**Hand-over after visits to a body shop, a classic car store and a towing firm**

They need a wheel dolly: a low carriage that picks up one wheel of a parked car by itself, so that with one under each wheel the car can be pushed any way by hand. Today they jack up each corner and slide a skate under it, which takes two people.

**Needs**
- Wheel load 680 kg (1,500 lb); no lasting bend at 1.5 times that.
- Tyres 640 to 720 mm in diameter and up to 265 mm wide.
- Tyre lifted at least 25 mm clear of the floor.
- Worked by foot, standing, with no mains, air or battery: at most 300 N, and at most 20 pushes from first touching the tyre.
- Cars stay up for weeks. A fault in whatever lifts the wheel must not let it down.
- The user must be able to let the car down gently.

**Room**
- Cars stand close together: at most 300 mm may stand out beyond the tyre's outer side.
- What goes in under the car: at most 175 mm high.
- At least 20 mm of air under everything but the dolly's own wheels, for joints and hoses.
- One person carries it: at most 25 kg.

**Place**
- Indoors, on concrete that falls up to 2% to the drains. Tyres come in wet, gritty and salty.

**Business**
- 3,000 a year. Mid-priced trade equipment: cost matters, but a bent dolly under a customer's car costs us more.
- The maker is a steel fabricator with a machine shop. It buys bar, tube and plate in inch sizes. Small press tools and moulds can be paid for; large ones can't. Welding is by hand, in fixtures.

**Design reasoning**

## What the tyre does to the frame

Two bars that close on the tread, ahead of and behind the contact patch, wedge the tyre up. With bar centres about 93 mm above the floor and 34 mm in radius, a 640 mm tyre leaves the floor at 544 mm between centres, and a 720 mm tyre at 580 mm.

The push on each bar is half the weight times the wedge's slope. At 680 kg and 640 mm, the worst case, that is 3,335 × 272 / 227 = 4 kN. Each bar bears this outward and 3,335 N down.

The bars must turn. On fixed bars the tread would have to slide: at a friction of 0.7 and a 50° wedge, the push grows from 4 kN to about 40 kN.

## Getting round the wheel

The frame is a U, open towards the car. One telescoping tube runs beside the tyre, with an arm at each end. The price is a moment: 4,000 N × 183.5 mm = 734 Nm in the tube.

| Choice | Taken | Rejected, and why |
|---|---|---|
| Arms | cranked, rollers low between the casters | straight bars on the casters: roller centres 127 mm up, push 5.2 kN, and a 720 mm tyre leaves the floor only at 637 mm, not 580 |
| Drive | foot pump and hydraulic ram | ratchet and rack: lets go a tooth at a time under 4 kN, so no gentle lowering; screw: lowers well, but is cranked by hand, crouching |
| Ram | pulls, under the tube | pushing on the inner tube's rear end: fully open, that end lies 217 mm inside the outer tube, out of the rod's reach |

Roller centres travel from 340 to 660 mm. Fully open, the tubes still overlap by 175 mm.

## Tubes and arms that don't stay bent

The outer tube is 50.8 mm square and the inner 41.3 mm, both with 3.96 mm walls. That leaves 1.6 mm of play for tolerance, coat and grease. The inner tube bears 734,000 / 6,210 = 118 MPa, and the ram's pull, 40 mm below the rollers' push, adds 26 MPa. Its cross holes are inside the outer tube when a tyre leaves the floor; I estimate 130 MPa in the section there, and about twice that at a hole's edge.

The arms are 41.3 × 19 mm flat bar in S460, and the inner tube is S460 too. Beside the tube, weight gives about 90 MPa and the outward push about 120 MPa. With twist I estimate 230 MPa. A 12.7 mm bar would bear about 380 MPa even without twist, and 570 at 1.5 times the load, above its yield of 460.

Each roller is an aluminium tube, 68 mm over its ribs and 294 mm long. It turns on two greased acetal saddles that sit on the arm, against welded stops. A keeper closes each end below the arm.

## Six kilonewtons from one foot

Friction in greased saddles and tubes takes the 4 kN to an estimated 5.8 kN at the ram. A 28 mm bore less a 15.8 mm rod leaves 420 mm², so 14.3 MPa pulls 6 kN.

The 12 mm plunger then needs 1,617 N, and its return spring about 200 N. The pedal levers about 8 to 1, which makes 225 N at the foot. A 20 mm stroke closes the rollers 113 × 20 / 420 = 5.4 mm.

Someone standing on the pedal with 800 N would make about 55 MPa, so an overload valve, set to 18 MPa, limits the pull to 7.6 kN.

The tank is the ring of room round the cylinder. The pump draws through its own port low in that ring, because the oil level falls as the rod comes out and the floor isn't level. The rod's end is a slotted eye that floats on a bush, so the tubes guide the arm and the rod only pulls.

## Staying up without oil

A 12 mm pin goes crosswise through both tubes. The inner tube's six holes are 25 mm apart. A round 640 mm tyre can be pinned about 33 mm up and a 720 mm one about 35 mm up; a soft tyre sinks between the rollers and is pinned a hole or more further in. In double shear the pin bears 4,000 / 226 = 18 MPa. A sprung ball near its nose keeps it in. Nearly shut, the pin stands upright behind the outer tube instead.

## Pieces and how they are made

| Pieces | Material | Process | What it asks of the shape |
|---|---|---|---|
| Tubes | outer S355, inner S460 | saw, drill in a jig | stock sizes |
| Arms | S460 flat bar | press-bend, drill | 40 mm bend radius at mid-thickness, which needs a cold-forming grade; holes clear of bends |
| Pump plate, link, rod connector, chain eye | S355 plate | laser, drill | flat outlines |
| Pedal head; tread | S355 strip; DC01 | small press tools | one thickness; the head's 2.5 mm bends need a cold-forming grade |
| Rollers | 6063-T6 | extrude, saw, anodise | even wall, shallow ribs |
| Saddles; keepers | acetal; PA6-GF30 | injection mould | cored, drafted |
| Valve block | ductile iron | cast, mill, drill | 1° draft, straight drillings |
| Cylinder; tank | S355; S235 tube | turn | lead-in for the piston seal; square ends |
| Rod; plunger | C45 | turn, grind; rod chromed, plunger hardened | seal lead-ins |
| Barrel, piston, tank nut, spring cap | 11SMnPb30 | turn from bar | plain steps |
| Lock pin | C45 | turn, drill, zinc-plate | tapered nose |

The welded frames are powder coated. Bought: four 100 mm swivel casters rated 230 kg, balls, seals, clevis pins, chain, screws and the sprung detent.

## Order of assembly

1. Weld and coat both frames.
2. Tilt each roller over its arm's crank, push in the greased saddles and screw on the keepers. Bolt on the casters.
3. Build the ram on the valve block, fill it, and screw the block to the pump plate. Screw the eye on the rod.
4. Slide the frames together. Drop the spacer into the inner tube, push the bush up through the eye, and bolt them.
5. Fit plunger, spring, hook, pedal and link. Bleed, and set the overload valve.
6. Fit lock pin and chain, then proof-load.

## Check against the brief

| Target | Verdict |
|---|---|
| 680 kg | steel and casters met by calculation, with 340 × 349 / 554 = 214 kg, all wheels swung away from the car, plus about 6 of the dolly's own, on a caster rated 230; the acetal saddles, loaded for weeks, to be tested |
| No set at 1.5 times | not met on paper by the casters: the two under the car would carry about 290 kg each, above their rating. They need their maker's word for 330 kg standing: all wheels swung away from the car, 1.5 × 340 × 349 / 554 = 321 kg. Met by calculation in the arms: they reach an estimated 345 MPa, which is the whole yield of S355 at 19 mm, so they are S460 (440 MPa at 19 mm). The inner tube at the arm's weld might pass the yield of S355 locally, so it is S460 too; whether that is enough there is to be tested |
| Tyres 640 to 720 mm, 265 mm wide | met: rollers 294 mm long, and 660 mm of opening. At 615 mm a round 720 mm tyre would pass the caster nuts by about 4 mm a side, but a parked one, flattened by some 20 mm, would touch the arms' tips, and the limit would be about 680 mm. At 660 mm, 660 − 41 = 619 mm between the arms clears such a tyre's 595, and the 608 of one flattened by 30 mm |
| 25 mm clear | met: at least 80 mm on a round tyre when shut, an estimated 50 mm on a soft one |
| 300 N | met: about 225 N, and about 263 N with the 13 mm plunger asked for below |
| 20 pushes | not met on paper, and to be tested once changed: about 10 to 25 mm clear on a round tyre and up to 14 to the next pin hole, but a soft, heavily loaded one takes about 30. Flattened by 20 mm, a 720 mm tyre meets the rollers at 614 mm between centres; sunk 30 mm between them, it hangs 25 mm clear at 454, and 160 / 5.4 = 30. A 13 mm plunger with a 30 mm stroke must cut that: 133 × 30 / 420 = 9.5 mm a push, so about 17, and up to 20 to the next pin hole, at about 263 N with the same leverage. The barrel, spring, link and pedal have to be laid out anew for that stroke, and both the count and the foot's travel of 8 × 30 = 240 mm are to be tried on such a tyre |
| Stays up after a fault | met once the pin is in; the user must put it in |
| Gentle lowering | to be tested: a release screw meters the oil |
| 300 mm beyond the tyre | met: about 260 mm, casters swung out, tube 19 mm from the tyre |
| 175 mm under the car | met: 156 mm, at the caster stems |
| 20 mm of air | met: 23 mm, under the overload valve's plug. Anchored at the handle, the lock pin's chain would reach the floor with the pin crosswise. It hangs instead from an eye on the outer tube, about midway between the pin's two places and 88 mm from the crosswise one. Its 165 mm, rings included, reach the upright pin when lifted out, 156 mm away. With the pin crosswise it sags ½ × √(165² − 88²) = 70 mm, which leaves about 50 mm of air. A loose pin would hang to the floor, so while the open dolly is rolled up to a tyre, the pin must wait crosswise in the outer tube alone: fully open, the inner tube ends 32 mm short of that hole's middle. It must come out before pumping, or the inner tube stops against it |
| 25 kg | met: 22.8 kg plus oil, still heavy for one handle |
| Pushed any way by hand | not shown: all four casters swivel, but up the 2% fall four full loads take 4 × 6,670 × 0.02 = 534 N before the casters' friction, which has to be measured |
| 2% floor | missed: the casters have no brakes, so a car left on a slope must be kept from rolling. The two casters outside the tube must have foot brakes, with pedals that stay inside the 300 mm and swing clear of the tank and the release knob. The usual pedal, above and behind the wheel, would also meet the arm's crank as the caster swings in, so a brake that fits has to be found or worked out. I estimate the suction port stays covered to about 5%, which is to be tested |
| Wet, grit and salt | to be tested, once the plunger has the wiper or bellows that it lacks |
| Mid price | not costed: pieces, tools and welding have to be priced at 3,000 a year |

Weak spots:
- The acetal saddles and the keepers work near their lasting strength, so they go through the proof test too. That is too short to show creep: they must also stand loaded for weeks, and get thicker walls if they give.
- The rod connector has only 2 mm of steel beside its thread on two sides. At 7.6 kN the whole section there bears 7,600 / (24 × 15.9 − 113) = 28 MPa, far below its yield.
- The plunger has no cover against grit, and must get a wiper or bellows.
- The pedal's hook would bend at an estimated 500 N. Lifting the dolly by the pedal gives about half that.
- The pin's nose stands 14 mm out on the tyre's side, and nothing keeps a tyre off it as the dolly is rolled up. A buffer on the outer tube must hold the tyre at the 19 mm reckoned with above.

The model that follows has neither the brakes nor the pump's longer stroke, and its casters still lack their maker's word. The plunger's cover and the tube's buffer aren't in it either. All five hold up its release, the brakes first, and together they must keep the dolly within 25 kg.

design.py (build123d, millimetres) builds the pieces and their assembly, and ends with product, the parts list, where each made piece names the folder of its shop programs. Its other words: bodies: what moves as one, the first standing still; joins: how the copies of a body hold; joints: a tree, each at 0 in the pose drawn; stops: copies that meet at the end of a range; loops: pins that close a linkage; followers: pushed along until they touch; springs: their two ends; cables: drawn only; order: each copy with the way it comes from, and how far; show: about six seconds of the product at work; along: threaded on before the wire is fixed; in_place: wound, tied or threaded where it sits; carries: the load of its use; yearly: how many are made in a year; spec: the ratings, loads, sizes and flows of such a product. Part 1 of 2:

FILE: design.py
"""Hydraulic wheel dolly, 680 kg. The cross tube runs along y; the sliding arm stands at y = 0."""
from collections import namedtuple
from math import acos, cos, degrees, hypot, radians, sin, sqrt, tan

from build123d import *


RATING, WEDGE, OIL_BAR = 6670, 4000, 143  # newtons: the wheel's load, and a 640 mm tyre's push on each roller at lift-off; working pressure

# Casters
WHEEL_D, WHEEL_W, TRAIL, CASTER_H = 100, 32, 32, 118
CROWN_D, CROWN_Z, CROWN_H, FORK_W, FORK_GAP, AXLE_D = 68, 104, 8, 44, 37, 10
SKIRT_D, SKIRT_OFF, SKIRT_H = 70, 8, 2.5
STEM_D, STEM_L = 12, 38
CASTER_TURNS = (65, -66, 115, 183)

# Telescoping tubes: flash-controlled mechanical tube, 2 in and 1 5/8 in with 5/32 in walls; they slide in grease with 1.6 of play
OUTER, OUTER_WALL, OUTER_R, OUTER_Y, OUTER_L = 50.8, 3.96, 6, 55, 392
INNER, INNER_WALL, INNER_R, INNER_Y, INNER_L = 41.275, 3.96, 6, -34, 569
OPENING, CLOSING = 305, 15  # fully open, a parked 720 mm tyre passes between the arms
LABEL_W, LABEL_L, LABEL_T, LABEL_Y = 38, 162, 0.2, 194

# Arms: one flat bar each, welded under its tube and cranked up to a caster at both ends
BAR_W, BAR_T, BAR_CORNER = 41.275, 19.05, 3
FIXED_CRANK, CRANK_ANGLE, CRANK_R = 37, 40, 40
SLIDING_CRANK = FIXED_CRANK - (OUTER - INNER) / 2
ARM_TIPS, ARM_FLAT, CASTER_X, ARM_Y = (-438, 151), (-314, 22), (-421, 133), 355
FIXED_Z, SLIDING_Z = [CASTER_H - crank + BAR_T / 2 for crank in (FIXED_CRANK, SLIDING_CRANK)]
TUBE_Z = FIXED_Z + BAR_T / 2 + OUTER / 2

# The rod bolt, at 150 Nm, clamps the eye bush under the sliding arm; the spacer drops through the inner tube's top and stands on its floor
BOLT_D, BOLT_L, BOLT_HOLE, BOLT_WASHER = 16, 130, 16.5, 3
SPACER_D, SPACER_HOLE, SPACER_L, BUSH_D, BUSH_BORE, BUSH_L = 23.812, 24.5, 38, 28.575, 16.7, 41
FLOOR_Z, BUSH_Z = TUBE_Z - INNER / 2 + INNER_WALL, SLIDING_Z - BAR_T / 2 - BUSH_L

# Rollers; each raceway stands against a steel stop on the arm, and its keeper takes the roller's thrust
ROLLER_D, ROLLER_BORE, ROLLER_L, ROLLER_X = 67, 62, 294, -183.5
RIBS, RIB_W, RIB_H, ROLLER_TILT = 12, 2, 0.7, 6.1
RACE_D, RACE_W, RACE_WALL, RACE_LEG, RACE_SLOT, RACE_RIBS, RACE_PILOT = 61.2, 18, 3, 7, 42.6, 5, 3.3
GREASE_W, GREASE_DEPTH, RACE_STOP_T, RACE_STOP_L = 3, 0.8, 6.35, 19
KEEPER_T, KEEPER_TOP, KEEPER_GAP, RIM_D, RIM_H, POST_D, POST_HOLE, TONGUE_W, END_FLOAT = 4, 8, 0.8, 60.8, 7, 9, 4.9, 24, 1
RACE_SCREWS, RACE_SCREW_D, RACE_SCREW_L = [(side * 25.7, -2) for side in (-1, 1)], 4.2, 45
CORE_L, LEG_CORES = 10, [(side * 25.3, 7, side * 10) for side in (-1, 1)]  # x, y and lean of the cores in its legs
RACE_OFF = ROLLER_X - ARM_FLAT[0] - RACE_STOP_T - RACE_W / 2
KEEPER_H = ROLLER_L / 2 + END_FLOAT - RACE_OFF - RACE_W / 2
DRAFT = 1

# Valve block, from the ram's axis on its front face
BLOCK_Y, RAM_Z = 92, 55
BLOCK_LEFT, BLOCK_RIGHT, BLOCK_BOTTOM, BLOCK_TOP, BLOCK_L = -28, 68, -30, 34, 46
BOSS_X, BOSS_H, CAST_SKIN, PAD_X = 80, 22, 2, 31
PUMP_X, PUMP_Y = 48, 28
LUG_W, LUG_R, LUG_H, LUG_Z, LUG_SLOT = 22, 8, 28, 43, 10
GALLERY_Y, PRESSURE_Z, RETURN_Z, PORT_D = 16, 8, -10, 3.5
RAM_PORT_X, TANK_PORT_X, RELIEF_X, DRAIN_X = 8.3, 17.3, 30, 57.5
SUCTION_X, SUCTION_Z = 10, -17.3  # the pump draws from low in the tank, where oil still stands with the frame open
RAM_FLOOR, PUMP_FLOOR, RECESS_D, RECESS_H = 28, 18, 48, 3
RELEASE_SEAT, RELIEF_APEX, RELIEF_FACE = 54, 4, -28
VALVE_BORE, RELIEF_PORT, RELEASE_BORE, RELEASE_THREAD, RELEASE_LEAD, SPOT_D = 7, 2.8, 8, 13, 30, 15.875
ROD_GROOVE_D, ROD_GROOVE_W, ROD_GROOVE_Y = 20, 3.4, 8
WIPER_D, WIPER_T = 22.225, 3.175  # recess for a 5/8 x 7/8 x 1/8 in rod wiper, which the pump plate keeps in
PLATE_T, PLATE_BELOW, PLATE_SLOT, MOUNT_X, MOUNT_Z = 12.7, 28, 17, 17, 19
MOUNTS = [(x, z) for z in (-MOUNT_Z, MOUNT_Z) for x in (-MOUNT_X, MOUNT_X)]

# Valves
# Each ball lies on the edge of its port, and is struck once to coin that edge to a seat
CHECK_BALL, SMALL_BALL = 6, 5
PLUG_D, PLUG_L, PLUG_FLANGE, PLUG_WASHER, ADJUSTER_L, BUNG_L = 10, 8, 3, 1, 6, 6
Coil = namedtuple("Coil", "wire outer turns free fitted")
VALVE_SPRING = Coil(0.3, 5, 8, 13, 11.1)  # 0.2 N on the ball: opens at 0.2 bar
RELIEF_SPRING = Coil(1.4, 7, 5, 16.2, 13.7)  # 111 N on the ball before it is set
ADJUSTER_TRAVEL = 1.5  # full thread beyond the adjuster, which is turned in until the valve opens at 18 MPa
RETURN_SPRING = Coil(2.6, 25, 6.5, 68, 36)

# Ram: it pulls; 420 mm2 of ring give 6 kN at 14.3 MPa
# Its 320 ml of hydraulic oil, filled to the filler's edge with the frame shut, are left out
ROD_BORE, ROD_D, ROD_THREAD, ROD_END, ROD_FRONT, ROD_RELIEF_D, ROD_RELIEF_W = 15.875, 15.8, 12, 17, 40, 9.4, 4
ROD_FLATS, PISTON_FLATS, FLATS_L, ROD_FLATS_AT = 13, 17, 15.875, 3
LEAD_L, LEAD_ANGLE = 2.6, 15  # lead-in for an O-ring, to ISO 3601-2
CYLINDER_D, CYLINDER_BORE, CYLINDER_THREAD, CYLINDER_THREAD_L, VENT_D, VENT_AT = 34.925, 28, 34, 21, 6, 25
SPIGOT_D, SPIGOT_L, CYLINDER_WASHER = 32, 3, 2
NUT_SPIGOT_L = 5  # the thread starts 2.7 short of the tap's tip in the tank nut, so the nut runs free to its seat
PISTON_D, PISTON_HUB, PISTON_NOSE, PISTON_HEAD, PISTON_TAIL = 27.9, 19, 4, 16, 28
PISTON_GROOVE_D, PISTON_GROOVE_W = 23, 4
# The tank is sealed: plugged with the rod half out, its air stands at 0.7 bar absolute with the frame open, and 1.6 with it shut
TANK_D, TANK_WALL, GASKET_T, GASKET_SET, FILLER_D, FILLER_AT, FILLER_TURN = 47.625, 1.5, 2, 1.6, 8, 120, 45
NUT_D, NUT_DEPTH, NUT_FLOOR, NUT_HEX, NUT_HEX_H = 53.975, 20, 5, 32, 10
CONNECTOR_W, CONNECTOR_H, EYE_WALL, SLOT_W, SIDE_FLOAT = 24, 15.875, 7, 29, 3  # the eye floats 3 to each side, and 2 or more along its bush
LEAD_IN = LEAD_L * tan(radians(LEAD_ANGLE))
PISTON_L = PISTON_NOSE + PISTON_HEAD + PISTON_TAIL
PISTON_Y = BLOCK_Y + RAM_FLOOR + OPENING
ROD_L = PISTON_Y - ROD_FRONT
NUT_Y = PISTON_Y + CLOSING + PISTON_L - NUT_DEPTH
CYLINDER_Y = BLOCK_Y + RAM_FLOOR + CYLINDER_WASHER
CYLINDER_L = NUT_Y + NUT_DEPTH - CYLINDER_Y  # the nut seats on its end, which sets the gaskets' squeeze and drives it onto its washer
TANK_Y = BLOCK_Y + BLOCK_L - RECESS_H + GASKET_SET
TANK_L = NUT_Y + RECESS_H - GASKET_SET - TANK_Y

PUMP_BORE, PLUNGER_D, PLUNGER_L, PLUNGER_HEAD_D, PLUNGER_NECK, PLUNGER_TOP = 12, 11.95, 52, 15.5, 18, 8
PLUNGER_GROOVE_D, PLUNGER_GROOVE_W, PLUNGER_GROOVE_Z = 8.7, 2.65, 6
BARREL_THREAD, BARREL_THREAD_L, BARREL_HEX, BARREL_D, BARREL_WASHER = 20, 17, 22.225, 17.8, 1.5
BARREL_FLOOR, BARREL_RELIEF_W = 12, 3
CAP_D, CAP_T, CAP_HUB, CAP_BORE, OVERTRAVEL = 26, 3, 6, 12.1, 2.2
PIN_D, PIN_L, PIN_HOLE, PIN_Z, COTTER_D, COTTER_AT = 8, 28, 8.1, 162, 2, 24
BARREL_Z = RAM_Z + PUMP_FLOOR + BARREL_WASHER
CAP_Z = PIN_Z - PLUNGER_NECK
SPRING_Z = CAP_Z - CAP_T - RETURN_SPRING.fitted
BARREL_L = CAP_Z - CAP_T - CAP_HUB - OVERTRAVEL - BARREL_Z

# Release screw, from its tip, and knob
TIP_D, TIP_L, LAND_D, LAND_L, SCREW_NECK, SCREW_THREAD_L, SHANK_D, SHANK_L = 7, 5, 7.95, 4.4, 6, 11.1, 8, 7.5
SCREW_CHAMFER = 0.7  # shut, the thread starts 2.2 short of the tap's tip, so the ball seats first
POCKET_D, BALL_SINK = 4.98, 0.5  # the ball is pressed into the tip, just past its middle
LAND_GROOVE_D, LAND_GROOVE_W, RELEASE_TURNS, STOP_D, STOP_L, STOP_OFF = 5.5, 2, 2, 2, 14, 3.9
KNOB_D, KNOB_H, KNOB_HUB, LOBE_D, KNOB_WALL = 33, 10, 17, 12, 2.5

# Pedal, from the plunger pin: it levers 8 to 1, so 225 N on the tread give the working pressure
SHEET, BEND_R, HEAD_W, HEAD_TOP, HEAD_RISE = 3.04, 2.5, 22.225, 20, 10
PIVOT, KNEE_Y, KNEE_DEPTH, EYE_R, NOTCH_W, NOTCH_Y = (-26, 7.5), 35, 14, 8, 10.4, -16
LEVER_T, LEVER_L, LEVER_FALL, LEVER_BEVEL = 12.7, 184, 12.5, 60
GUSSET_W, GUSSET_L, GUSSET_T, GUSSET_Z = 15.875, 23, 6.35, 6.5  # boxes the head in at the knee
TREAD_W, TREAD_L, TREAD_R, TREAD_AT = 38, 46, 5, 164
STUD_L, STUD_W, STUD_H, STUD_PITCH, STUDS, TREAD_T = 3.3, 2.7, 1, (8.2, 8), (4, 5), 1.9
LINK_W, LINK_T = 15, 9.53
PEDAL_UP, PEDAL_DOWN = 42, -4.5
HEAD = Pos(PUMP_X, BLOCK_Y + PUMP_Y, PIN_Z) * Rot(HEAD_RISE, 0, 0)
LEVER = HEAD * Pos(0, KNEE_Y, HEAD_TOP) * Rot(-HEAD_RISE - LEVER_FALL, 0, 0)
LINK_FOOT = Vector(PUMP_X, BLOCK_Y - CAST_SKIN, RAM_Z + LUG_Z)
LINK_TOP = (HEAD * Pos(0, *PIVOT)).position
LINK_L = (LINK_TOP - LINK_FOOT).length

# Handle and pedal hook
HANDLE_D, HANDLE_R, HANDLE_OUT, HANDLE_L, HANDLE_Y, HANDLE_Z = 9.525, 19, 47, 98, 191, 121
HOOK_D, HOOK_R, HOOK_BOW, HOOK_SWEEP, HOOK_Y, HOOK_Z = 6.35, 13, 26, 135, 282, 108
SLEEVE_D, SLEEVE_WALL, SLEEVE_L, HOOK_THREAD_L, HOOK_IN, HOOK_OPEN = 15.875, 4.6, 22, 11, -20, 115.4
HOOK_X = OUTER / 2 + SLEEVE_D / 2
HOOK_OUT = PUMP_X + HOOK_BOW - HOOK_X
HOOK_UP = (LEVER.position.Z - (HOOK_Y - LEVER.position.Y) * tan(radians(LEVER_FALL)) + 0.1
           - sqrt((HOOK_BOW - HOOK_D / 2) ** 2 - (HEAD_W / 2) ** 2) - HOOK_Z)
SLEEVE_Y = HOOK_R - 1.5
HOOK_SHANK = SLEEVE_L + HOOK_THREAD_L

# Lock pin, from the top of its tapered nose, and its chain
# Nearly shut, it stands behind the outer tube; at the usual lift it goes crosswise through both tubes, beside the handle
LOCK_D, LOCK_L, LOCK_TIP_D, LOCK_TIP_L, LOCK_HOLE, LOCK_SEAT, LOCK_Y, LOCK_PITCH = 12, 58, 7, 7, 12.5, 9.8, 466, 25
CROSS_Y, CROSS_HOLE, CROSS_OPENINGS = 262, 14, range(50, 176, LOCK_PITCH)  # a 640 mm tyre is then 62 to 7 mm up
# A sprung ball keeps the pin in: it comes up behind the outer tube's far wall, 0.6 beyond the hole's play, and takes about 8 N to pass
DETENT_D, DETENT_L, DETENT_TIGHT, DETENT_STROKE, DETENT_SINK, DETENT_AT = 6, 7, 0.03, 1.7, 0.6, 4
COLLAR_D, COLLAR_T, LOCK_EYE_D, LOCK_EYE_L, LOCK_EYE_HOLE = 17, 3, 9, 10, 4.5
LOCK_Z = FLOOR_Z + LOCK_TIP_L * (LOCK_D - LOCK_SEAT) / (LOCK_D - LOCK_TIP_D)
EYE_Z = LOCK_L + COLLAR_T + LOCK_EYE_L / 2
CHAIN_WIRE, CHAIN_W, CHAIN_PITCH, RING_R, LOCK_TURN, LOCK_LIFT = 2, 10, 22, 8, -40, 46
# The chain's eye stands about midway between the pin's two places, so a short chain reaches both and hangs clear of the floor
CHAIN_EYE_W, CHAIN_EYE_L, CHAIN_EYE_T, CHAIN_EYE_HOLE, CHAIN_EYE_X, CHAIN_EYE_Y = 14, 17, 3.175, 5, 10, 350
PIN_CHAIN = [(9, -5, -4), (3, -3, -9), (0, -4, -9)]  # the way that each link points
EYE_CHAIN = [(0, 20, -8)]

UP = (Align.CENTER, Align.CENTER, Align.MIN)
DOWN = (Align.CENTER, Align.CENTER, Align.MAX)
X, Y, Z = Vector(1, 0, 0), Vector(0, 1, 0), Vector(0, 0, 1)
POINT = tan(radians(31)) / 2  # a drill point's length, in diameters
Drilling = namedtuple("Drilling", "at along d depth tap pitch tap_depth flat", defaults=(0, 0, 0, False))


def steps(*rounds, start=0, mode=Mode.ADD):
    """Rounds (diameter, length), one after the other up the z axis."""
    for d, length in rounds:
        with Locations((0, 0, start)):
            Cylinder(d / 2, length, align=UP, mode=mode)
        start += length


def groove(root_d, width, middle):
    with Locations((0, 0, middle)):
        add(make_ring(root_d, 60, width).moved(Pos(0, 0, -width / 2)), mode=Mode.SUBTRACT)


def lead_in(mouth_d, d, z, way, mode=Mode.SUBTRACT):
    """The cone that leads an O-ring from the face at z onto this diameter."""
    with Locations(Plane((0, 0, z), z_dir=way)):
        Cone(mouth_d / 2, d / 2, LEAD_L, align=UP, mode=mode)


def flats(across, start):
    with Locations([(side * across, 0, start) for side in (-1, 1)]):
        Box(across, 2 * across, FLATS_L, align=UP, mode=Mode.SUBTRACT)


def rim(piece, d, z):
    return piece.edges().filter_by(GeomType.CIRCLE).filter_by(lambda e: abs(e.radius - d / 2) + abs(e.arc_center.Z - z) < 0.01)


def drill(*holes):
    for h in holes:
        mouth = Plane(h.at, z_dir=h.along)
        tools = [Solid.make_cylinder(h.d / 2, h.depth, mouth)]
        if not h.flat:
            tools.append(Solid.make_cone(h.d / 2, 0, h.d * POINT, mouth.offset(h.depth)))
        if h.tap:
            tools.append(Solid.make_cylinder(h.tap / 2, h.tap_depth, mouth))
        add(tools[0].fuse(*tools[1:]) if tools[1:] else tools[0], mode=Mode.SUBTRACT)


def nested(ball, hole):
    """How far a ball's centre stands off the round edge that it lies in."""
    return sqrt(ball**2 - hole**2) / 2


def make_ring(inside, outside, length):
    with BuildPart(mode=Mode.PRIVATE) as ring:
        Cylinder(outside / 2, length, align=UP)
        Hole(inside / 2)
    return ring.part


# Frames

def square_tube(size, wall, corner, length):
    with BuildPart() as tube:
        with BuildSketch(Plane.XZ):
            RectangleRounded(size, size, corner)
            RectangleRounded(size - 2 * wall, size - 2 * wall, corner - wall, mode=Mode.SUBTRACT)
        extrude(amount=-length)
    return tube.part


OUTER_HOLE = Drilling((OUTER / 2, CROSS_Y - OUTER_Y, 0), -X, LOCK_HOLE, OUTER + 1)


def make_outer_tube():
    with BuildPart() as tube:
        add(square_tube(OUTER, OUTER_WALL, OUTER_R, OUTER_L))
        drill(OUTER_HOLE)
    return tube.part


INNER_HOLES = [
    *[Drilling((0, y - INNER_Y, INNER / 2), -Z, d, depth)
      for y, top, floor in ((0, SPACER_HOLE, BOLT_HOLE), (LOCK_Y, LOCK_HOLE, LOCK_SEAT), (LOCK_Y - LOCK_PITCH, LOCK_HOLE, LOCK_SEAT))
      for d, depth in ((top, INNER_WALL + 1), (floor, INNER + 1))],
    *[Drilling((INNER / 2, CROSS_Y + opening - INNER_Y, 0), -X, CROSS_HOLE, INNER + 1) for opening in CROSS_OPENINGS]]


def make_inner_tube():
    with BuildPart() as tube:
        add(square_tube(INNER, INNER_WALL, INNER_R, INNER_L))
        drill(*INNER_HOLES)
    return tube.part


def crank_slope(height):
    """The straight between a crank's two bends, and the crank's run."""
    angle = radians(CRANK_ANGLE)
    straight = (height - 2 * CRANK_R * (1 - cos(angle))) / sin(angle)
    return straight, 2 * CRANK_R * sin(angle) + straight * cos(angle)


def caster_holes(height):
    return [Drilling((x, 0, height + BAR_T / 2), -Z, STEM_D + 0.5, BAR_T + 1) for x in CASTER_X]


FIXED_HOLES = caster_holes(FIXED_CRANK)
SLIDING_HOLES = [*caster_holes(SLIDING_CRANK), Drilling((0, 0, BAR_T / 2), -Z, BOLT_HOLE, BAR_T + 1)]


def cranked_arm(height, holes):
    lead, (_, run) = CRANK_R * tan(radians(CRANK_ANGLE / 2)), crank_slope(height)
    left, right = ARM_FLAT
    with BuildPart() as arm:
        with BuildLine(Plane.XZ):
            FilletPolyline((ARM_TIPS[0], height), (left - run + lead, height), (left - lead, 0),
                           (right + lead, 0), (right + run - lead, height), (ARM_TIPS[1], height), radius=CRANK_R)
        with BuildSketch(Plane.YZ.offset(ARM_TIPS[0])), Locations((0, height)):
            RectangleRounded(BAR_W, BAR_T, BAR_CORNER)
        sweep()
        drill(*holes)
    return arm.part


def make_fixed_arm():
    return cranked_arm(FIXED_CRANK, FIXED_HOLES)


def make_sliding_arm():
    return cranked_arm(SLIDING_CRANK, SLIDING_HOLES)


def make_raceway_stop():
    with BuildPart() as stop:
        Box(RACE_STOP_L, RACE_STOP_T, RACE_STOP_T, align=(Align.CENTER, Align.MIN, Align.MAX))
    return stop.part


def make_spacer():
    return make_ring(BUSH_BORE, SPACER_D, SPACER_L)


def make_eye_bush():
    return make_ring(BUSH_BORE, BUSH_D, BUSH_L)


PLATE_HOLES = [Drilling((x, z, PLATE_T), -Z, 6.6, PLATE_T + 1) for x, z in MOUNTS]


def make_pump_plate():
    height = TUBE_Z - OUTER / 2 - RAM_Z + PLATE_BELOW
    with BuildPart() as plate:
        with BuildSketch() as outline:
            with Locations((0, height / 2 - PLATE_BELOW)):
                Rectangle(OUTER, height)
            fillet(outline.vertices().group_by(Axis.Y)[0], 4)
            SlotCenterPoint((0, -PLATE_BELOW), (0, 0), PLATE_SLOT, mode=Mode.SUBTRACT)
        extrude(amount=PLATE_T)
        drill(*PLATE_HOLES)
    return plate.part


def make_handle():
    half = HANDLE_L / 2
    with BuildPart() as handle:
        with BuildLine():
            FilletPolyline((0, -half), (HANDLE_OUT, -half), (HANDLE_OUT, half), (0, half), radius=HANDLE_R)
        with BuildSketch(Plane.YZ), Locations((-half, 0)):
            Circle(HANDLE_D / 2)
        sweep()
    return handle.part

def make_hook_sleeve():
    return make_ring(SLEEVE_D - 2 * SLEEVE_WALL, SLEEVE_D, SLEEVE_L)


def make_chain_eye():
    with BuildPart() as eye:
        with BuildSketch() as outline:
            Rectangle(CHAIN_EYE_L, CHAIN_EYE_W, align=(Align.MIN, Align.CENTER))
            fillet(outline.vertices().group_by(Axis.X)[-1], 5)
            with Locations((CHAIN_EYE_X, 0)):
                Circle(CHAIN_EYE_HOLE / 2, mode=Mode.SUBTRACT)
        extrude(amount=CHAIN_EYE_T / 2, both=True)
    return eye.part


def make_hook():
    shank_end = SLEEVE_Y + HOOK_SHANK
    with BuildPart() as hook:
        with BuildLine():
            FilletPolyline((0, shank_end - HOOK_THREAD_L, 0), (0, 0, 0), (HOOK_OUT, 0, 0), (HOOK_OUT, 0, HOOK_UP), radius=HOOK_R)
            with BuildLine(Plane.XZ):
                CenterArc((HOOK_OUT - HOOK_BOW, HOOK_UP), HOOK_BOW, 0, HOOK_SWEEP)
        with BuildSketch(Plane.XZ.offset(HOOK_THREAD_L - shank_end)):
            Circle(HOOK_D / 2)
        sweep()
        with BuildSketch(Plane.XZ.offset(-shank_end)):
            Circle(6 / 2)  # M6
        extrude(amount=HOOK_THREAD_L)
    return hook.part


LOCK_EYE = Drilling((0, -LOCK_EYE_D / 2, EYE_Z), Y, LOCK_EYE_HOLE, LOCK_EYE_D + 1)
DETENT_SEAT = Drilling((0, -LOCK_D / 2, DETENT_AT), Y, DETENT_D, DETENT_SINK + DETENT_L + 0.6)


def make_lock_pin():
    with BuildPart() as pin:
        Cone(LOCK_TIP_D / 2, LOCK_D / 2, LOCK_TIP_L, align=DOWN)
        steps((LOCK_D, LOCK_L), (COLLAR_D, COLLAR_T), (LOCK_EYE_D, LOCK_EYE_L))
        chamfer(rim(pin, LOCK_EYE_D, EYE_Z + LOCK_EYE_L / 2), 1)
        drill(LOCK_EYE, DETENT_SEAT)
    return pin.part


# Rollers

def make_roller():
    with BuildPart() as roller:
        with BuildSketch() as section:
            Circle(ROLLER_D / 2)
            with PolarLocations(ROLLER_D / 2 + RIB_H - RIB_W / 2, RIBS):
                Circle(RIB_W / 2)
            Circle(ROLLER_BORE / 2, mode=Mode.SUBTRACT)
        extrude(amount=ROLLER_L / 2, both=True)
    return roller.part

def make_raceway():
    """A saddle on the arm, with grease grooves between its ribs; the draft from its middle crowns it. z runs into the roller, y up."""
    pitch = 180 / (RACE_RIBS + 1)
    with BuildPart() as raceway:
        with BuildSketch():
            Circle(RACE_D / 2)
            with PolarLocations(RACE_D / 2 + GREASE_W / 2 - GREASE_DEPTH, RACE_RIBS - 1, 1.5 * pitch, (RACE_RIBS - 1) * pitch):
                Circle(GREASE_W / 2, mode=Mode.SUBTRACT)
            with Locations((0, BAR_T / 2)):
                RectangleRounded(RACE_SLOT, RACE_D, BAR_CORNER - 1, align=(Align.CENTER, Align.MAX), mode=Mode.SUBTRACT)
            split(bisect_by=Plane.XZ.offset(RACE_LEG), keep=Keep.BOTTOM)
        extrude(amount=RACE_W / 2)
        draft(raceway.faces().filter_by(Axis.Z, reverse=True), Plane.XY, DRAFT / 2)
        with BuildSketch(Plane.XY.offset(RACE_W / 2)) as pockets:
            Circle(RACE_D / 2 - RACE_WALL)
            split(bisect_by=Plane.XZ.offset(-BAR_T / 2 - RACE_WALL), keep=Keep.BOTTOM)
            with PolarLocations(RACE_D / 4, RACE_RIBS, pitch, RACE_RIBS * pitch):
                Rectangle(RACE_D / 2, RACE_WALL, mode=Mode.SUBTRACT)
            fillet(pockets.vertices(), 1.2)
            with Locations(RACE_SCREWS):
                Circle(RACE_PILOT / 2)
            with Locations([Pos(x, y) * Rot(0, 0, turn) for x, y, turn in LEG_CORES]):
                SlotOverall(CORE_L, RACE_WALL, rotation=90)
        extrude(amount=(RACE_WALL - RACE_W) / 2, taper=DRAFT / 2, mode=Mode.SUBTRACT)
        with Locations(RACE_SCREWS):
            Hole(RACE_PILOT / 2 - 0.1)
        mirror(about=Plane.XY)
    return raceway.part


def make_keeper():
    """A half disc across the roller's end, on two posts that are screwed to the raceway; its rim lies in the roller, its tongue under the arm."""
    under = -BAR_T / 2 - KEEPER_GAP
    with BuildPart() as keeper:
        with BuildSketch() as outline:
            Circle(ROLLER_D / 2)
            split(bisect_by=Plane.XZ.offset(-KEEPER_TOP), keep=Keep.TOP)
            with Locations((0, under)):
                Rectangle(RACE_SLOT, ROLLER_D, align=(Align.CENTER, Align.MIN), mode=Mode.SUBTRACT)
            fillet(outline.vertices().filter_by(lambda v: v.Y >= under - 0.01), 1.5)
        extrude(amount=-KEEPER_T)
        draft(keeper.faces().filter_by(Axis.Z, reverse=True), Plane.XY.reverse(), DRAFT)
        with BuildSketch():
            with Locations(RACE_SCREWS):
                Circle(POST_D / 2)
            with Locations((0, under)):
                Rectangle(TONGUE_W, RACE_WALL, align=(Align.CENTER, Align.MAX))
        extrude(amount=KEEPER_H, taper=DRAFT / 2)
        with BuildSketch():
            Circle(RIM_D / 2)
            Circle(RIM_D / 2 - RACE_WALL, mode=Mode.SUBTRACT)
            split(bisect_by=Plane.XZ.offset(-under), keep=Keep.TOP)
        extrude(amount=RIM_H, taper=DRAFT / 2)
        with BuildSketch(Plane.XY.offset(KEEPER_H)), Locations(RACE_SCREWS):
            Circle(POST_HOLE / 2)
        extrude(amount=-KEEPER_H - KEEPER_T, taper=DRAFT / 2, mode=Mode.SUBTRACT)
    return keeper.part


# Valve block

def seat_depth(edge, bore):
    """A chamber's full depth, for its drill point to meet the port at this depth."""
    return edge - (bore - PORT_D) * POINT


CHECK_OFF = nested(CHECK_BALL, PORT_D)
CHECK_SINK = nested(CHECK_BALL, VALVE_SPRING.outer - 2 * VALVE_SPRING.wire)
OUTLET_SEAT = PLUG_L - PLUG_WASHER + VALVE_SPRING.fitted + CHECK_SINK + CHECK_OFF
INLET_SEAT = PUMP_FLOOR + BARREL_WASHER - VALVE_SPRING.fitted - CHECK_SINK - CHECK_OFF
RELIEF_BALL_Z = RELIEF_APEX - RELIEF_PORT * POINT - nested(SMALL_BALL, RELIEF_PORT)
ADJUSTER_Z = RELIEF_BALL_Z - nested(SMALL_BALL, RELIEF_SPRING.outer - 2 * RELIEF_SPRING.wire) - RELIEF_SPRING.fitted
BACK, TOP, FRONT = (0, BLOCK_L, 0), (PUMP_X, PUMP_Y, BLOCK_TOP), (PUMP_X, 0, PRESSURE_Z)
RELEASE, RELIEF = (BOSS_X, GALLERY_Y, PRESSURE_Z), (RELIEF_X, GALLERY_Y, RELIEF_FACE)
SCREW_X = RELEASE_SEAT + nested(SMALL_BALL, PORT_D) - BALL_SINK
STOP_X, STOP_Y, STOP_Z = SCREW_X + TIP_L + LAND_L + RELEASE_TURNS + STOP_D / 2, GALLERY_Y - STOP_L / 2, PRESSURE_Z + STOP_OFF
CYLINDER_SEAT = Drilling(BACK, -Y, 32.5, BLOCK_L - RAM_FLOOR, CYLINDER_THREAD, 1.5, BLOCK_L - RAM_FLOOR - 2.5, True)
BARREL_SEAT = Drilling(TOP, -Z, 18.5, BLOCK_TOP - PUMP_FLOOR, BARREL_THREAD, 1.5, BLOCK_TOP - PUMP_FLOOR - 2.5, True)
RELEASE_LEAD_L = (9 - RELEASE_BORE) / 2 / tan(radians(RELEASE_LEAD))
ROD_GUIDE = Drilling(BACK, -Y, ROD_BORE, BLOCK_L + 2)
RELEASE_CHAMBER = Drilling(RELEASE, -X, RELEASE_BORE, seat_depth(BOSS_X - RELEASE_SEAT, RELEASE_BORE))
RETURNS = [
    Drilling((BLOCK_RIGHT, GALLERY_Y, RETURN_Z), -X, 4.2, BLOCK_RIGHT - TANK_PORT_X),  # return gallery
    Drilling((BLOCK_RIGHT, PUMP_Y, SUCTION_Z), -X, 5, BLOCK_RIGHT - SUCTION_X),  # suction gallery
    Drilling((DRAIN_X, GALLERY_Y, BLOCK_BOTTOM), Z, 4.2, PRESSURE_Z - BLOCK_BOTTOM)]  # release drain
BUNGS = [Drilling(h.at, h.along, 5, BUNG_L + 4, 6, 1, BUNG_L + 2.2) for h in RETURNS]  # a taper plug shuts each mouth
GALLERIES = BUNGS + RETURNS + [
    Drilling(TOP, -Z, VALVE_BORE, seat_depth(BLOCK_TOP - INLET_SEAT, VALVE_BORE)),  # inlet valve
    Drilling((PUMP_X, PUMP_Y, PUMP_FLOOR), -Z, PORT_D, PUMP_FLOOR - SUCTION_Z),
    Drilling(FRONT, Y, VALVE_BORE, seat_depth(OUTLET_SEAT, VALVE_BORE)),  # outlet valve
    Drilling(FRONT, Y, PORT_D, PUMP_Y),
    Drilling(FRONT, Y, 9, PLUG_L + 2.5, PLUG_D, 1, PLUG_L + 1),
    Drilling((STOP_X, -CAST_SKIN, STOP_Z), Y, STOP_D + 1, STOP_Y + CAST_SKIN - 1),  # stop pin
    Drilling((STOP_X, BLOCK_L, STOP_Z), -Y, STOP_D + 1, BLOCK_L - STOP_Y - STOP_L - 1),  # for a punch to drive it out
    Drilling((STOP_X, STOP_Y - 1, STOP_Z), Y, STOP_D, STOP_L + 2),
    RELEASE_CHAMBER,
    Drilling((RELEASE_SEAT + 2, GALLERY_Y, PRESSURE_Z), -X, PORT_D, RELEASE_SEAT + 2 - RAM_PORT_X),  # pressure gallery
    Drilling(RELEASE, -X, 9, RELEASE_THREAD, PLUG_D, 1, RELEASE_THREAD - 1.5),
    Drilling(RELIEF, Z, 9, RELIEF_APEX - 9 * POINT - RELIEF_FACE, PLUG_D, 1, ADJUSTER_Z + ADJUSTER_TRAVEL + 1.5 - RELIEF_FACE),  # overload valve
    Drilling((RELIEF_X, GALLERY_Y, RELIEF_BALL_Z), Z, RELIEF_PORT, PRESSURE_Z - RELIEF_BALL_Z),
    Drilling((RAM_PORT_X, RAM_FLOOR, PRESSURE_Z), -Y, PORT_D, RAM_FLOOR - GALLERY_Y),
    Drilling((TANK_PORT_X, BLOCK_L - RECESS_H, RETURN_Z), -Y, PORT_D, BLOCK_L - RECESS_H - GALLERY_Y),
    Drilling((SUCTION_X, BLOCK_L - RECESS_H, SUCTION_Z), -Y, PORT_D, BLOCK_L - RECESS_H - PUMP_Y),  # suction port
    Drilling((PUMP_X + LUG_W / 2, -CAST_SKIN, LUG_Z), -X, PIN_HOLE, LUG_W + 1),
    *[Drilling((x, 0, z), Y, 5, 15, 6, 1, 12.5) for x, z in MOUNTS]]


def block_casting(stock=0):
    """Drafted both ways from the parting, which lies in the front face."""
    parting = Plane.XZ.offset(CAST_SKIN)
    with BuildPart() as casting:
        with BuildSketch(parting), Locations((PUMP_X, LUG_Z + LUG_R - LUG_H / 2)):
            Rectangle(LUG_W, LUG_H)
        extrude(amount=LUG_R, both=True, taper=DRAFT)
        fillet(casting.edges().filter_by(Axis.X).filter_by(lambda e: abs(e.center().Y + CAST_SKIN) > 1), LUG_R - 1)
        with BuildSketch(parting) as outline:
            with Locations((BLOCK_LEFT, BLOCK_BOTTOM)):
                Rectangle(BLOCK_RIGHT - BLOCK_LEFT, BLOCK_TOP - BLOCK_BOTTOM, align=Align.MIN)
            fillet(outline.vertices(), 6)
            with Locations((BOSS_X, PRESSURE_Z)):
                RectangleRounded(BOSS_H, BOSS_H, 4, align=(Align.MAX, Align.CENTER))
            fillet(outline.vertices().filter_by(lambda v: abs(v.X - BLOCK_RIGHT) + abs(abs(v.Y - PRESSURE_Z) - BOSS_H / 2) < 0.01), 3)
        extrude(amount=-BLOCK_L - stock - CAST_SKIN, taper=DRAFT)
        fillet(casting.edges().filter_by(Axis.X).filter_by(lambda e: abs(e.center().Z - BLOCK_TOP) < 1 and 0 < e.center().Y < LUG_R), 2)
    return casting.part


def make_valve_block():
    with BuildPart() as block:
        add(block_casting())
        with Locations((PAD_X, 0, 0)):  # seat for the pump plate
            Box(100, 2 * CAST_SKIN, 100, align=(Align.MAX, Align.MAX, Align.CENTER), mode=Mode.SUBTRACT)
        with Locations((PUMP_X, 0, BLOCK_TOP)):  # slot for the link
            Box(LUG_SLOT, 3 * LUG_R, LUG_H, align=UP, mode=Mode.SUBTRACT)
        drill(Drilling(BACK, -Y, RECESS_D, RECESS_H, flat=True),
              Drilling(FRONT, -Y, SPOT_D, 2 * CAST_SKIN, flat=True), Drilling(RELIEF, -Z, SPOT_D, 2 * CAST_SKIN, flat=True),
              Drilling((0, ROD_GROOVE_Y, 0), Y, ROD_GROOVE_D, ROD_GROOVE_W, flat=True), Drilling((0, 0, 0), Y, WIPER_D, WIPER_T, flat=True),
              CYLINDER_SEAT, BARREL_SEAT, ROD_GUIDE, *GALLERIES)
        with Locations(Plane(RELEASE, z_dir=-X).offset(RELEASE_THREAD)):  # lead-in for the release seal
            Cone(9 / 2, RELEASE_BORE / 2, RELEASE_LEAD_L, align=UP, mode=Mode.SUBTRACT)
    return block.part


SCREW_L = TIP_L + LAND_L + SCREW_NECK + SCREW_THREAD_L + SHANK_L
POCKET = Drilling((0, 0, 0), Z, POCKET_D, BALL_SINK + SMALL_BALL / 2 / cos(radians(31)) - POCKET_D * POINT)


def make_release_screw():
    with BuildPart() as screw:  # M10 x 1; a pin in the neck stops it opening; the shank is knurled for the knob
        steps((TIP_D, TIP_L), (LAND_D, LAND_L), (LAND_GROOVE_D, SCREW_NECK), (PLUG_D, SCREW_THREAD_L), (SHANK_D, SHANK_L))
        chamfer(rim(screw, LAND_D, TIP_L), 0.25)
        chamfer(rim(screw, PLUG_D, TIP_L + LAND_L + SCREW_NECK), SCREW_CHAMFER)
        groove(LAND_GROOVE_D, LAND_GROOVE_W, TIP_L + LAND_L / 2)
        drill(POCKET)
    return screw.part


def make_knob():
    with BuildPart() as knob:
        with BuildSketch() as star:
            Circle(KNOB_HUB / 2)
            with PolarLocations((KNOB_D - LOBE_D) / 2, 3):
                Circle(LOBE_D / 2)
            fillet(star.vertices(), 5)
        extrude(amount=KNOB_H, taper=DRAFT)
        fillet(knob.edges().group_by(Axis.Z)[-1], 1.5)
        with BuildSketch(), PolarLocations((KNOB_D - LOBE_D) / 2, 3):
            Circle(LOBE_D / 2 - KNOB_WALL)
        extrude(amount=KNOB_H - KNOB_WALL, taper=DRAFT, mode=Mode.SUBTRACT)
        steps((SHANK_D, SHANK_L), mode=Mode.SUBTRACT)
    return knob.part


# Ram

CYLINDER_VENT = Drilling((0, CYLINDER_D / 2, CYLINDER_L - VENT_AT), -Y, VENT_D, 5)  # it also takes a 34-36 pin spanner


def make_cylinder():
    with BuildPart() as cylinder:  # M34 x 1.5 at both ends
        steps((SPIGOT_D, SPIGOT_L), (CYLINDER_THREAD, CYLINDER_THREAD_L - SPIGOT_L),
              (CYLINDER_D, CYLINDER_L - 2 * CYLINDER_THREAD_L), (CYLINDER_THREAD, CYLINDER_THREAD_L - NUT_SPIGOT_L), (SPIGOT_D, NUT_SPIGOT_L))
        Hole(CYLINDER_BORE / 2)
        chamfer(rim(cylinder, CYLINDER_THREAD, SPIGOT_L) + rim(cylinder, CYLINDER_THREAD, CYLINDER_L - NUT_SPIGOT_L), 0.6)
        lead_in(CYLINDER_BORE + 2 * LEAD_IN, CYLINDER_BORE, 0, Z)
        drill(CYLINDER_VENT)
    return cylinder.part


FILLER = Drilling((0, -TANK_D / 2, FILLER_AT), Y, FILLER_D, 4)


def make_tank():
    with BuildPart() as tank:
        add(make_ring(TANK_D - 2 * TANK_WALL, TANK_D, TANK_L))
        drill(FILLER)
    return tank.part


NUT_BORE = Drilling((0, 0, 0), Z, 32.5, NUT_DEPTH, CYLINDER_THREAD, 1.5, NUT_DEPTH - 2.3, True)


def make_tank_nut():
    with BuildPart() as nut:
        steps((NUT_D, NUT_DEPTH + NUT_FLOOR))
        chamfer(rim(nut, NUT_D, NUT_DEPTH + NUT_FLOOR), 2)
        with BuildSketch(Plane.XY.offset(NUT_DEPTH + NUT_FLOOR)):
            RegularPolygon(NUT_HEX / 2, 6, major_radius=False)
        extrude(amount=NUT_HEX_H)
        steps((RECESS_D, RECESS_H), mode=Mode.SUBTRACT)
        drill(NUT_BORE)
    return nut.part


def make_rod():
    with BuildPart() as rod:  # M12 at both ends; it enters its seal piston end first, so the flats never pass it
        steps((ROD_THREAD, ROD_L + 2 * ROD_END), start=-ROD_END)
        steps((ROD_D, ROD_L - LEAD_L))
        lead_in(ROD_D - 2 * LEAD_IN, ROD_D, ROD_L, -Z, Mode.ADD)
        chamfer(rim(rod, ROD_THREAD, -ROD_END) + rim(rod, ROD_THREAD, ROD_L + ROD_END), 1.2)
        chamfer(rim(rod, ROD_D, 0), 0.5)
        flats(ROD_FLATS, ROD_FLATS_AT)
        groove(ROD_RELIEF_D, ROD_RELIEF_W, -ROD_RELIEF_W / 2)
        groove(ROD_RELIEF_D, ROD_RELIEF_W, ROD_L + ROD_RELIEF_W / 2)
    return rod.part


PISTON_BORE = Drilling((0, 0, 0), Z, 10.2, ROD_END + 6, ROD_THREAD, 1.75, ROD_END + 3)


def make_piston():
    with BuildPart() as piston:  # nose and tail are the stops of the travel
        steps((PISTON_HUB, PISTON_NOSE), (PISTON_D, PISTON_HEAD), (PISTON_HUB, PISTON_TAIL))
        chamfer(rim(piston, PISTON_D, PISTON_NOSE) + rim(piston, PISTON_D, PISTON_NOSE + PISTON_HEAD), 0.5)
        groove(PISTON_GROOVE_D, PISTON_GROOVE_W, PISTON_NOSE + PISTON_HEAD / 2)
        flats(PISTON_FLATS, PISTON_L - FLATS_L)
        drill(PISTON_BORE)
    return piston.part


CONNECTOR_BORE = PISTON_BORE._replace(at=(0, ROD_FRONT, CONNECTOR_H / 2), along=-Y, depth=ROD_FRONT - SLOT_W / 2 + 2)


def make_rod_connector():
    """A slotted eye: it pivots and floats on its bush, so the tubes guide the arm and the rod only pulls."""
    with BuildPart() as connector:
        with BuildSketch() as outline:
            SlotCenterToCenter(2 * SIDE_FLOAT, SLOT_W + 2 * EYE_WALL)
            Rectangle(CONNECTOR_W, ROD_FRONT, align=(Align.CENTER, Align.MIN))
            fillet(outline.vertices().filter_by(lambda v: 0 < v.Y < ROD_FRONT), EYE_WALL)
            SlotCenterToCenter(2 * SIDE_FLOAT, SLOT_W, mode=Mode.SUBTRACT)
        extrude(amount=CONNECTOR_H)
        drill(CONNECTOR_BORE)
    return connector.part


# Pump

BARREL_HEX_H = SPRING_Z - BARREL_Z - BARREL_THREAD_L

def make_pump_barrel():
    with BuildPart() as barrel:  # M20 x 1.5
        steps((BARREL_D, SPIGOT_L), (BARREL_THREAD, BARREL_THREAD_L - SPIGOT_L), (BARREL_D, BARREL_L - BARREL_THREAD_L))
        chamfer(rim(barrel, BARREL_THREAD, SPIGOT_L), 0.6)
        groove(BARREL_D, BARREL_RELIEF_W, BARREL_THREAD_L - BARREL_RELIEF_W / 2)
        with BuildSketch(Plane.XY.offset(BARREL_THREAD_L)):
            RegularPolygon(BARREL_HEX / 2, 6, major_radius=False)
        extrude(amount=BARREL_HEX_H)
        drill(Drilling((0, 0, BARREL_L), -Z, PUMP_BORE, BARREL_L - BARREL_FLOOR), Drilling((0, 0, 0), Z, PORT_D, BARREL_FLOOR))
        lead_in(PUMP_BORE + 2 * LEAD_IN, PUMP_BORE, BARREL_L, -Z)
    return barrel.part


PLUNGER_EYE = Drilling((PLUNGER_HEAD_D / 2, 0, PLUNGER_L + PLUNGER_NECK), -X, PIN_HOLE, PLUNGER_HEAD_D + 1)


def make_plunger():
    with BuildPart() as plunger:
        steps((PLUNGER_D, PLUNGER_L), (PLUNGER_HEAD_D, PLUNGER_NECK + PLUNGER_TOP))
        chamfer(rim(plunger, PLUNGER_D, 0) + rim(plunger, PLUNGER_HEAD_D, PLUNGER_L + PLUNGER_NECK + PLUNGER_TOP), 0.8)
        groove(PLUNGER_GROOVE_D, PLUNGER_GROOVE_W, PLUNGER_GROOVE_Z)
        drill(PLUNGER_EYE)
    return plunger.part


def make_spring_cap():
    with BuildPart() as cap:  # the hub meets the barrel at the end of the stroke
        steps((BARREL_D, CAP_HUB), (CAP_D, CAP_T), start=-CAP_HUB - CAP_T)
        Hole(CAP_BORE / 2)
    return cap.part


def make_spring(coil):
    return make_ring(coil.outer - 2 * coil.wire, coil.outer, coil.fitted)


# Pedal

LEVER_SLANT = Vector(PIVOT).get_angle(-X)
KNEE_SLANT = Vector(KNEE_Y, HEAD_TOP - KNEE_DEPTH).get_angle(X) + 90 - degrees(acos(EYE_R / hypot(KNEE_Y, HEAD_TOP - KNEE_DEPTH)))
NOSE_Y = PIVOT[0] - EYE_R
EYE_CORNERS = [Vector(centre) + Vector(0, -EYE_R / cos(radians(b - a) / 2)).rotate(Axis.Z, (a + b) / 2)
               for centre, a, b in ((PIVOT, -90, -LEVER_SLANT), ((0, 0), -LEVER_SLANT, KNEE_SLANT))]
HEAD_HOLES = [Drilling((HEAD_W / 2, y, z), -X, PIN_HOLE, HEAD_W + 1) for y, z in (PIVOT, (0, 0))]


def make_pedal_head():
    with BuildPart() as head:
        with BuildSketch(Plane.XZ):
            with Locations((0, HEAD_TOP)):
                RectangleRounded(HEAD_W, 50, BEND_R + SHEET, align=(Align.CENTER, Align.MAX))
            offset(amount=-SHEET, mode=Mode.SUBTRACT)
        extrude(amount=50, both=True)
        with BuildSketch(Plane.YZ) as cheek:
            Polygon((NOSE_Y, HEAD_TOP), *EYE_CORNERS, (KNEE_Y, HEAD_TOP - KNEE_DEPTH), (KNEE_Y, HEAD_TOP), align=None)
            fillet(cheek.vertices().sort_by(Axis.Y)[:2], EYE_R)
        extrude(amount=HEAD_W, both=True, mode=Mode.INTERSECT)
        with BuildSketch(Plane.XY.offset(HEAD_TOP)), Locations((0, NOTCH_Y)):
            RectangleRounded(NOTCH_W, 50, 2, align=(Align.CENTER, Align.MAX))
        extrude(amount=-SHEET, mode=Mode.SUBTRACT)
        drill(*HEAD_HOLES)
    return head.part

def make_pedal_lever():
    with BuildPart() as lever:
        with BuildSketch(Plane.YZ):
            Polygon((0, 0), (LEVER_T * tan(radians(HEAD_RISE + LEVER_FALL)), -LEVER_T),
                    (LEVER_L - LEVER_T * tan(radians(LEVER_BEVEL)), -LEVER_T), (LEVER_L, 0), align=None)
        extrude(amount=HEAD_W / 2, both=True)
    return lever.part


def make_gusset():
    with BuildPart() as gusset:
        Box(GUSSET_W, GUSSET_L, GUSSET_T, align=(Align.CENTER, Align.MAX, Align.MIN))
    return gusset.part


def make_tread():
    with BuildPart() as stud:
        for z, flare in ((0, STUD_H), (STUD_H, 0)):
            with BuildSketch(Plane.XY.offset(z)):
                RectangleRounded(STUD_L + 2 * flare, STUD_W + 2 * flare, flare + 0.5)
        loft()
    with BuildPart() as tread:
        with BuildSketch():
            RectangleRounded(TREAD_W, TREAD_L, TREAD_R)
        extrude(amount=TREAD_T)
        for z, mode in ((TREAD_T, Mode.ADD), (0, Mode.SUBTRACT)):  # embossed studs
            with Locations((0, 0, z)), GridLocations(*STUD_PITCH, *STUDS):
                add(stud, mode=mode)
    return tread.part


LINK_HOLES = [Drilling((x, 0, LINK_T), -Z, PIN_HOLE, LINK_T + 1) for x in (0, LINK_L)]


def make_link():
    with BuildPart() as link:
        with BuildSketch():
            SlotCenterPoint((LINK_L / 2, 0), (0, 0), LINK_W)
        extrude(amount=LINK_T)
        drill(*LINK_HOLES)
    return link.part


# Bought parts

def make_caster_stem():
    with BuildPart() as stem:
        steps((CROWN_D - 4, CASTER_H - CROWN_Z - CROWN_H), (STEM_D, STEM_L), start=CROWN_Z + CROWN_H)
        fillet(rim(stem, CROWN_D - 4, CASTER_H), 5)
        chamfer(rim(stem, STEM_D, CASTER_H + STEM_L), 1)
        steps((28, 2), (20, CROWN_H), start=CROWN_Z - 2)  # kingpin
    return stem.part


def make_caster_fork():
    axle = Plane.XZ.shift_origin((TRAIL, 0, WHEEL_D / 2))
    with BuildPart() as fork:
        with BuildSketch(Plane.XY.offset(CROWN_Z)):
            RectangleRounded(CROWN_D - 10, FORK_W + 2, 10)
        with BuildSketch(Plane.XY.offset(WHEEL_D / 2)), Locations((TRAIL, 0)):
            RectangleRounded(24, FORK_W, 2)
        loft()
        with BuildSketch(axle):
            Circle(12)
        extrude(amount=FORK_W / 2 - 0.2, both=True)
        Box(200, FORK_GAP, CROWN_Z, align=UP, mode=Mode.SUBTRACT)
        with Locations((SKIRT_OFF, 0, CROWN_Z)):  # a skirt stands out over the wheel
            Cone(SKIRT_D / 2, SKIRT_D / 2 - SKIRT_H, SKIRT_H, align=UP)
        steps((CROWN_D, CROWN_H), start=CROWN_Z)
        fillet(rim(fork, CROWN_D, CROWN_Z + CROWN_H), 2)
        steps((20.1, CROWN_H), start=CROWN_Z, mode=Mode.SUBTRACT)
        with BuildSketch(axle):
            RegularPolygon(8, 6, major_radius=False)
        extrude(amount=FORK_W / 2 + 6, both=True)
        with Locations(axle):
            Box(20, 20, FORK_GAP, mode=Mode.SUBTRACT)
            Cylinder(AXLE_D / 2, FORK_W + 15)
    return fork.part


def make_caster_wheel():
    with BuildPart() as wheel:
        Cylinder(WHEEL_D / 2, WHEEL_W)
        fillet(wheel.edges().filter_by(GeomType.CIRCLE), 7)
        for z in (WHEEL_W / 2 - 6, -WHEEL_W / 2):
            steps((WHEEL_D - 22, 6), start=z, mode=Mode.SUBTRACT)
        Cylinder(16, FORK_GAP - 0.4)
        Hole(AXLE_D / 2 + 0.05)
    return wheel.part


def make_lock_nut(d, across_flats, height, total):
    with BuildPart() as nut:
        with BuildSketch():
            RegularPolygon(across_flats / 2, 6, major_radius=False)
        extrude(amount=height)
        steps((0.94 * across_flats, total - height), start=height)
        fillet(rim(nut, 0.94 * across_flats, total), d / 10)
        Hole(d / 2)
    return nut.part


def make_rod_bolt():
    with BuildPart() as bolt:
        with BuildSketch():
            RegularPolygon(24 / 2, 6, major_radius=False)
        extrude(amount=10)
        steps((BOLT_D, BOLT_L), start=-BOLT_L)
        chamfer(rim(bolt, BOLT_D, -BOLT_L), 0.6)
    return bolt.part


def make_socket_screw(d, length, head_d, head_h, key):
    with BuildPart() as screw:
        steps((d, length), *[(head_d, head_h)] * bool(head_h), start=-length)
        with BuildSketch(Plane.XY.offset(head_h)):
            RegularPolygon(key / 2, 6, major_radius=False)
        extrude(amount=-0.6 * key, mode=Mode.SUBTRACT)
    return screw.part


def make_tapping_screw():
    with BuildPart() as screw:
        steps((RACE_SCREW_D, RACE_SCREW_L - 3.4), (8, 3.5), start=3.4 - RACE_SCREW_L)
        fillet(rim(screw, 8, 3.5), 1.4)
        with Locations((0, 0, 3.4 - RACE_SCREW_L)):
            Cone(0.42, RACE_SCREW_D / 2, 3.4, align=DOWN)
    return screw.part


def make_clevis_pin():
    with BuildPart() as pin:
        steps((PIN_D, PIN_L), (14, 3), start=-PIN_L)
        chamfer(rim(pin, PIN_D, -PIN_L) + rim(pin, 14, 3), 0.8)
        drill(Drilling((-PIN_D, 0, -COTTER_AT), X, COTTER_D, 2 * PIN_D))
    return pin.part


def make_split_pin():
    with BuildPart() as pin:
        with BuildSketch(Plane.YZ):
            Circle(0.9)
        extrude(amount=PIN_D / 2 + 1.5, both=True)
        with Locations((PIN_D / 2 + 2.2, 0)):
            Torus(1.5, 0.7)
        with Locations([Pos(-PIN_D / 2 - 1, 0) * Rot(0, -90, 0) * Rot(spread, 0, 0) for spread in (-60, 60)]):
            Cylinder(0.7, 4, align=UP)
    return pin.part


def make_torus(bore, cord):
    with BuildPart() as ring:
        Torus((bore + cord) / 2, cord / 2)
    return ring.part


def make_ball(d):
    with BuildPart() as ball:
        Sphere(d / 2)
    return ball.part


def make_oil_plug():
    with BuildPart() as plug:
        steps((FILLER_D + 1.6, 1.5), (FILLER_D + 0.9, TANK_WALL + 0.5), (13, 3), start=-TANK_WALL - 2)
    return plug.part


def make_detent_sleeve():
    with BuildPart() as sleeve:  # its mouth is rolled in over the ball
        steps((DETENT_D + DETENT_TIGHT, DETENT_L), start=-DETENT_L)
        chamfer(sleeve.edges().filter_by(GeomType.CIRCLE), 0.4)
        steps((SMALL_BALL + 0.05, DETENT_STROKE + SMALL_BALL / 2), start=-SMALL_BALL, mode=Mode.SUBTRACT)
        with Locations((0, 0, DETENT_STROKE - SMALL_BALL / 2)):
            Sphere(SMALL_BALL / 2, mode=Mode.SUBTRACT)
    return sleeve.part


def make_rod_wiper():
    with BuildPart() as wiper:
        add(make_ring(ROD_D + 0.8, WIPER_D, WIPER_T))
        steps((WIPER_D, 1.2))  # the lip
        Cone(ROD_D / 2 - 0.2, ROD_D / 2 + 0.4, 1.2, align=UP, mode=Mode.SUBTRACT)
    return wiper.part


def make_label():
    with BuildPart() as label:
        Box(LABEL_W, LABEL_L, LABEL_T, align=UP)
    return label.part


def make_chain_link():
    with BuildPart() as link:
        with BuildSketch(mode=Mode.PRIVATE) as middle:
            SlotOverall(CHAIN_PITCH + 2 * CHAIN_WIRE, CHAIN_W - CHAIN_WIRE)
        with BuildSketch(Plane.YZ), Locations(((CHAIN_W - CHAIN_WIRE) / 2, 0)):
            Circle(CHAIN_WIRE / 2)
        sweep(path=middle.wire())
    return link.part


def lay_chain(ring, ways):
    """A place for each link that hangs from this ring, each square to the one before."""
    places, point, normal = [], (ring * Pos(RING_R - CHAIN_WIRE, 0, 0)).position, ring.z_axis.direction
    for way in [Vector(way).normalized() for way in ways]:
        normal = way.cross(normal).normalized()
        places.append(Plane(point + way * CHAIN_PITCH / 2, x_dir=way, z_dir=normal).location)
        point += way * CHAIN_PITCH
    return places


BLOCK = Pos(0, BLOCK_Y, RAM_Z)
ALONG_X, ALONG_Y = Rot(0, 90, 0), Rot(-90, 0, 0)  # turn a piece's z axis to x, or to y
ARMS = [Pos(0, ARM_Y, FIXED_Z), Pos(0, 0, SLIDING_Z)]
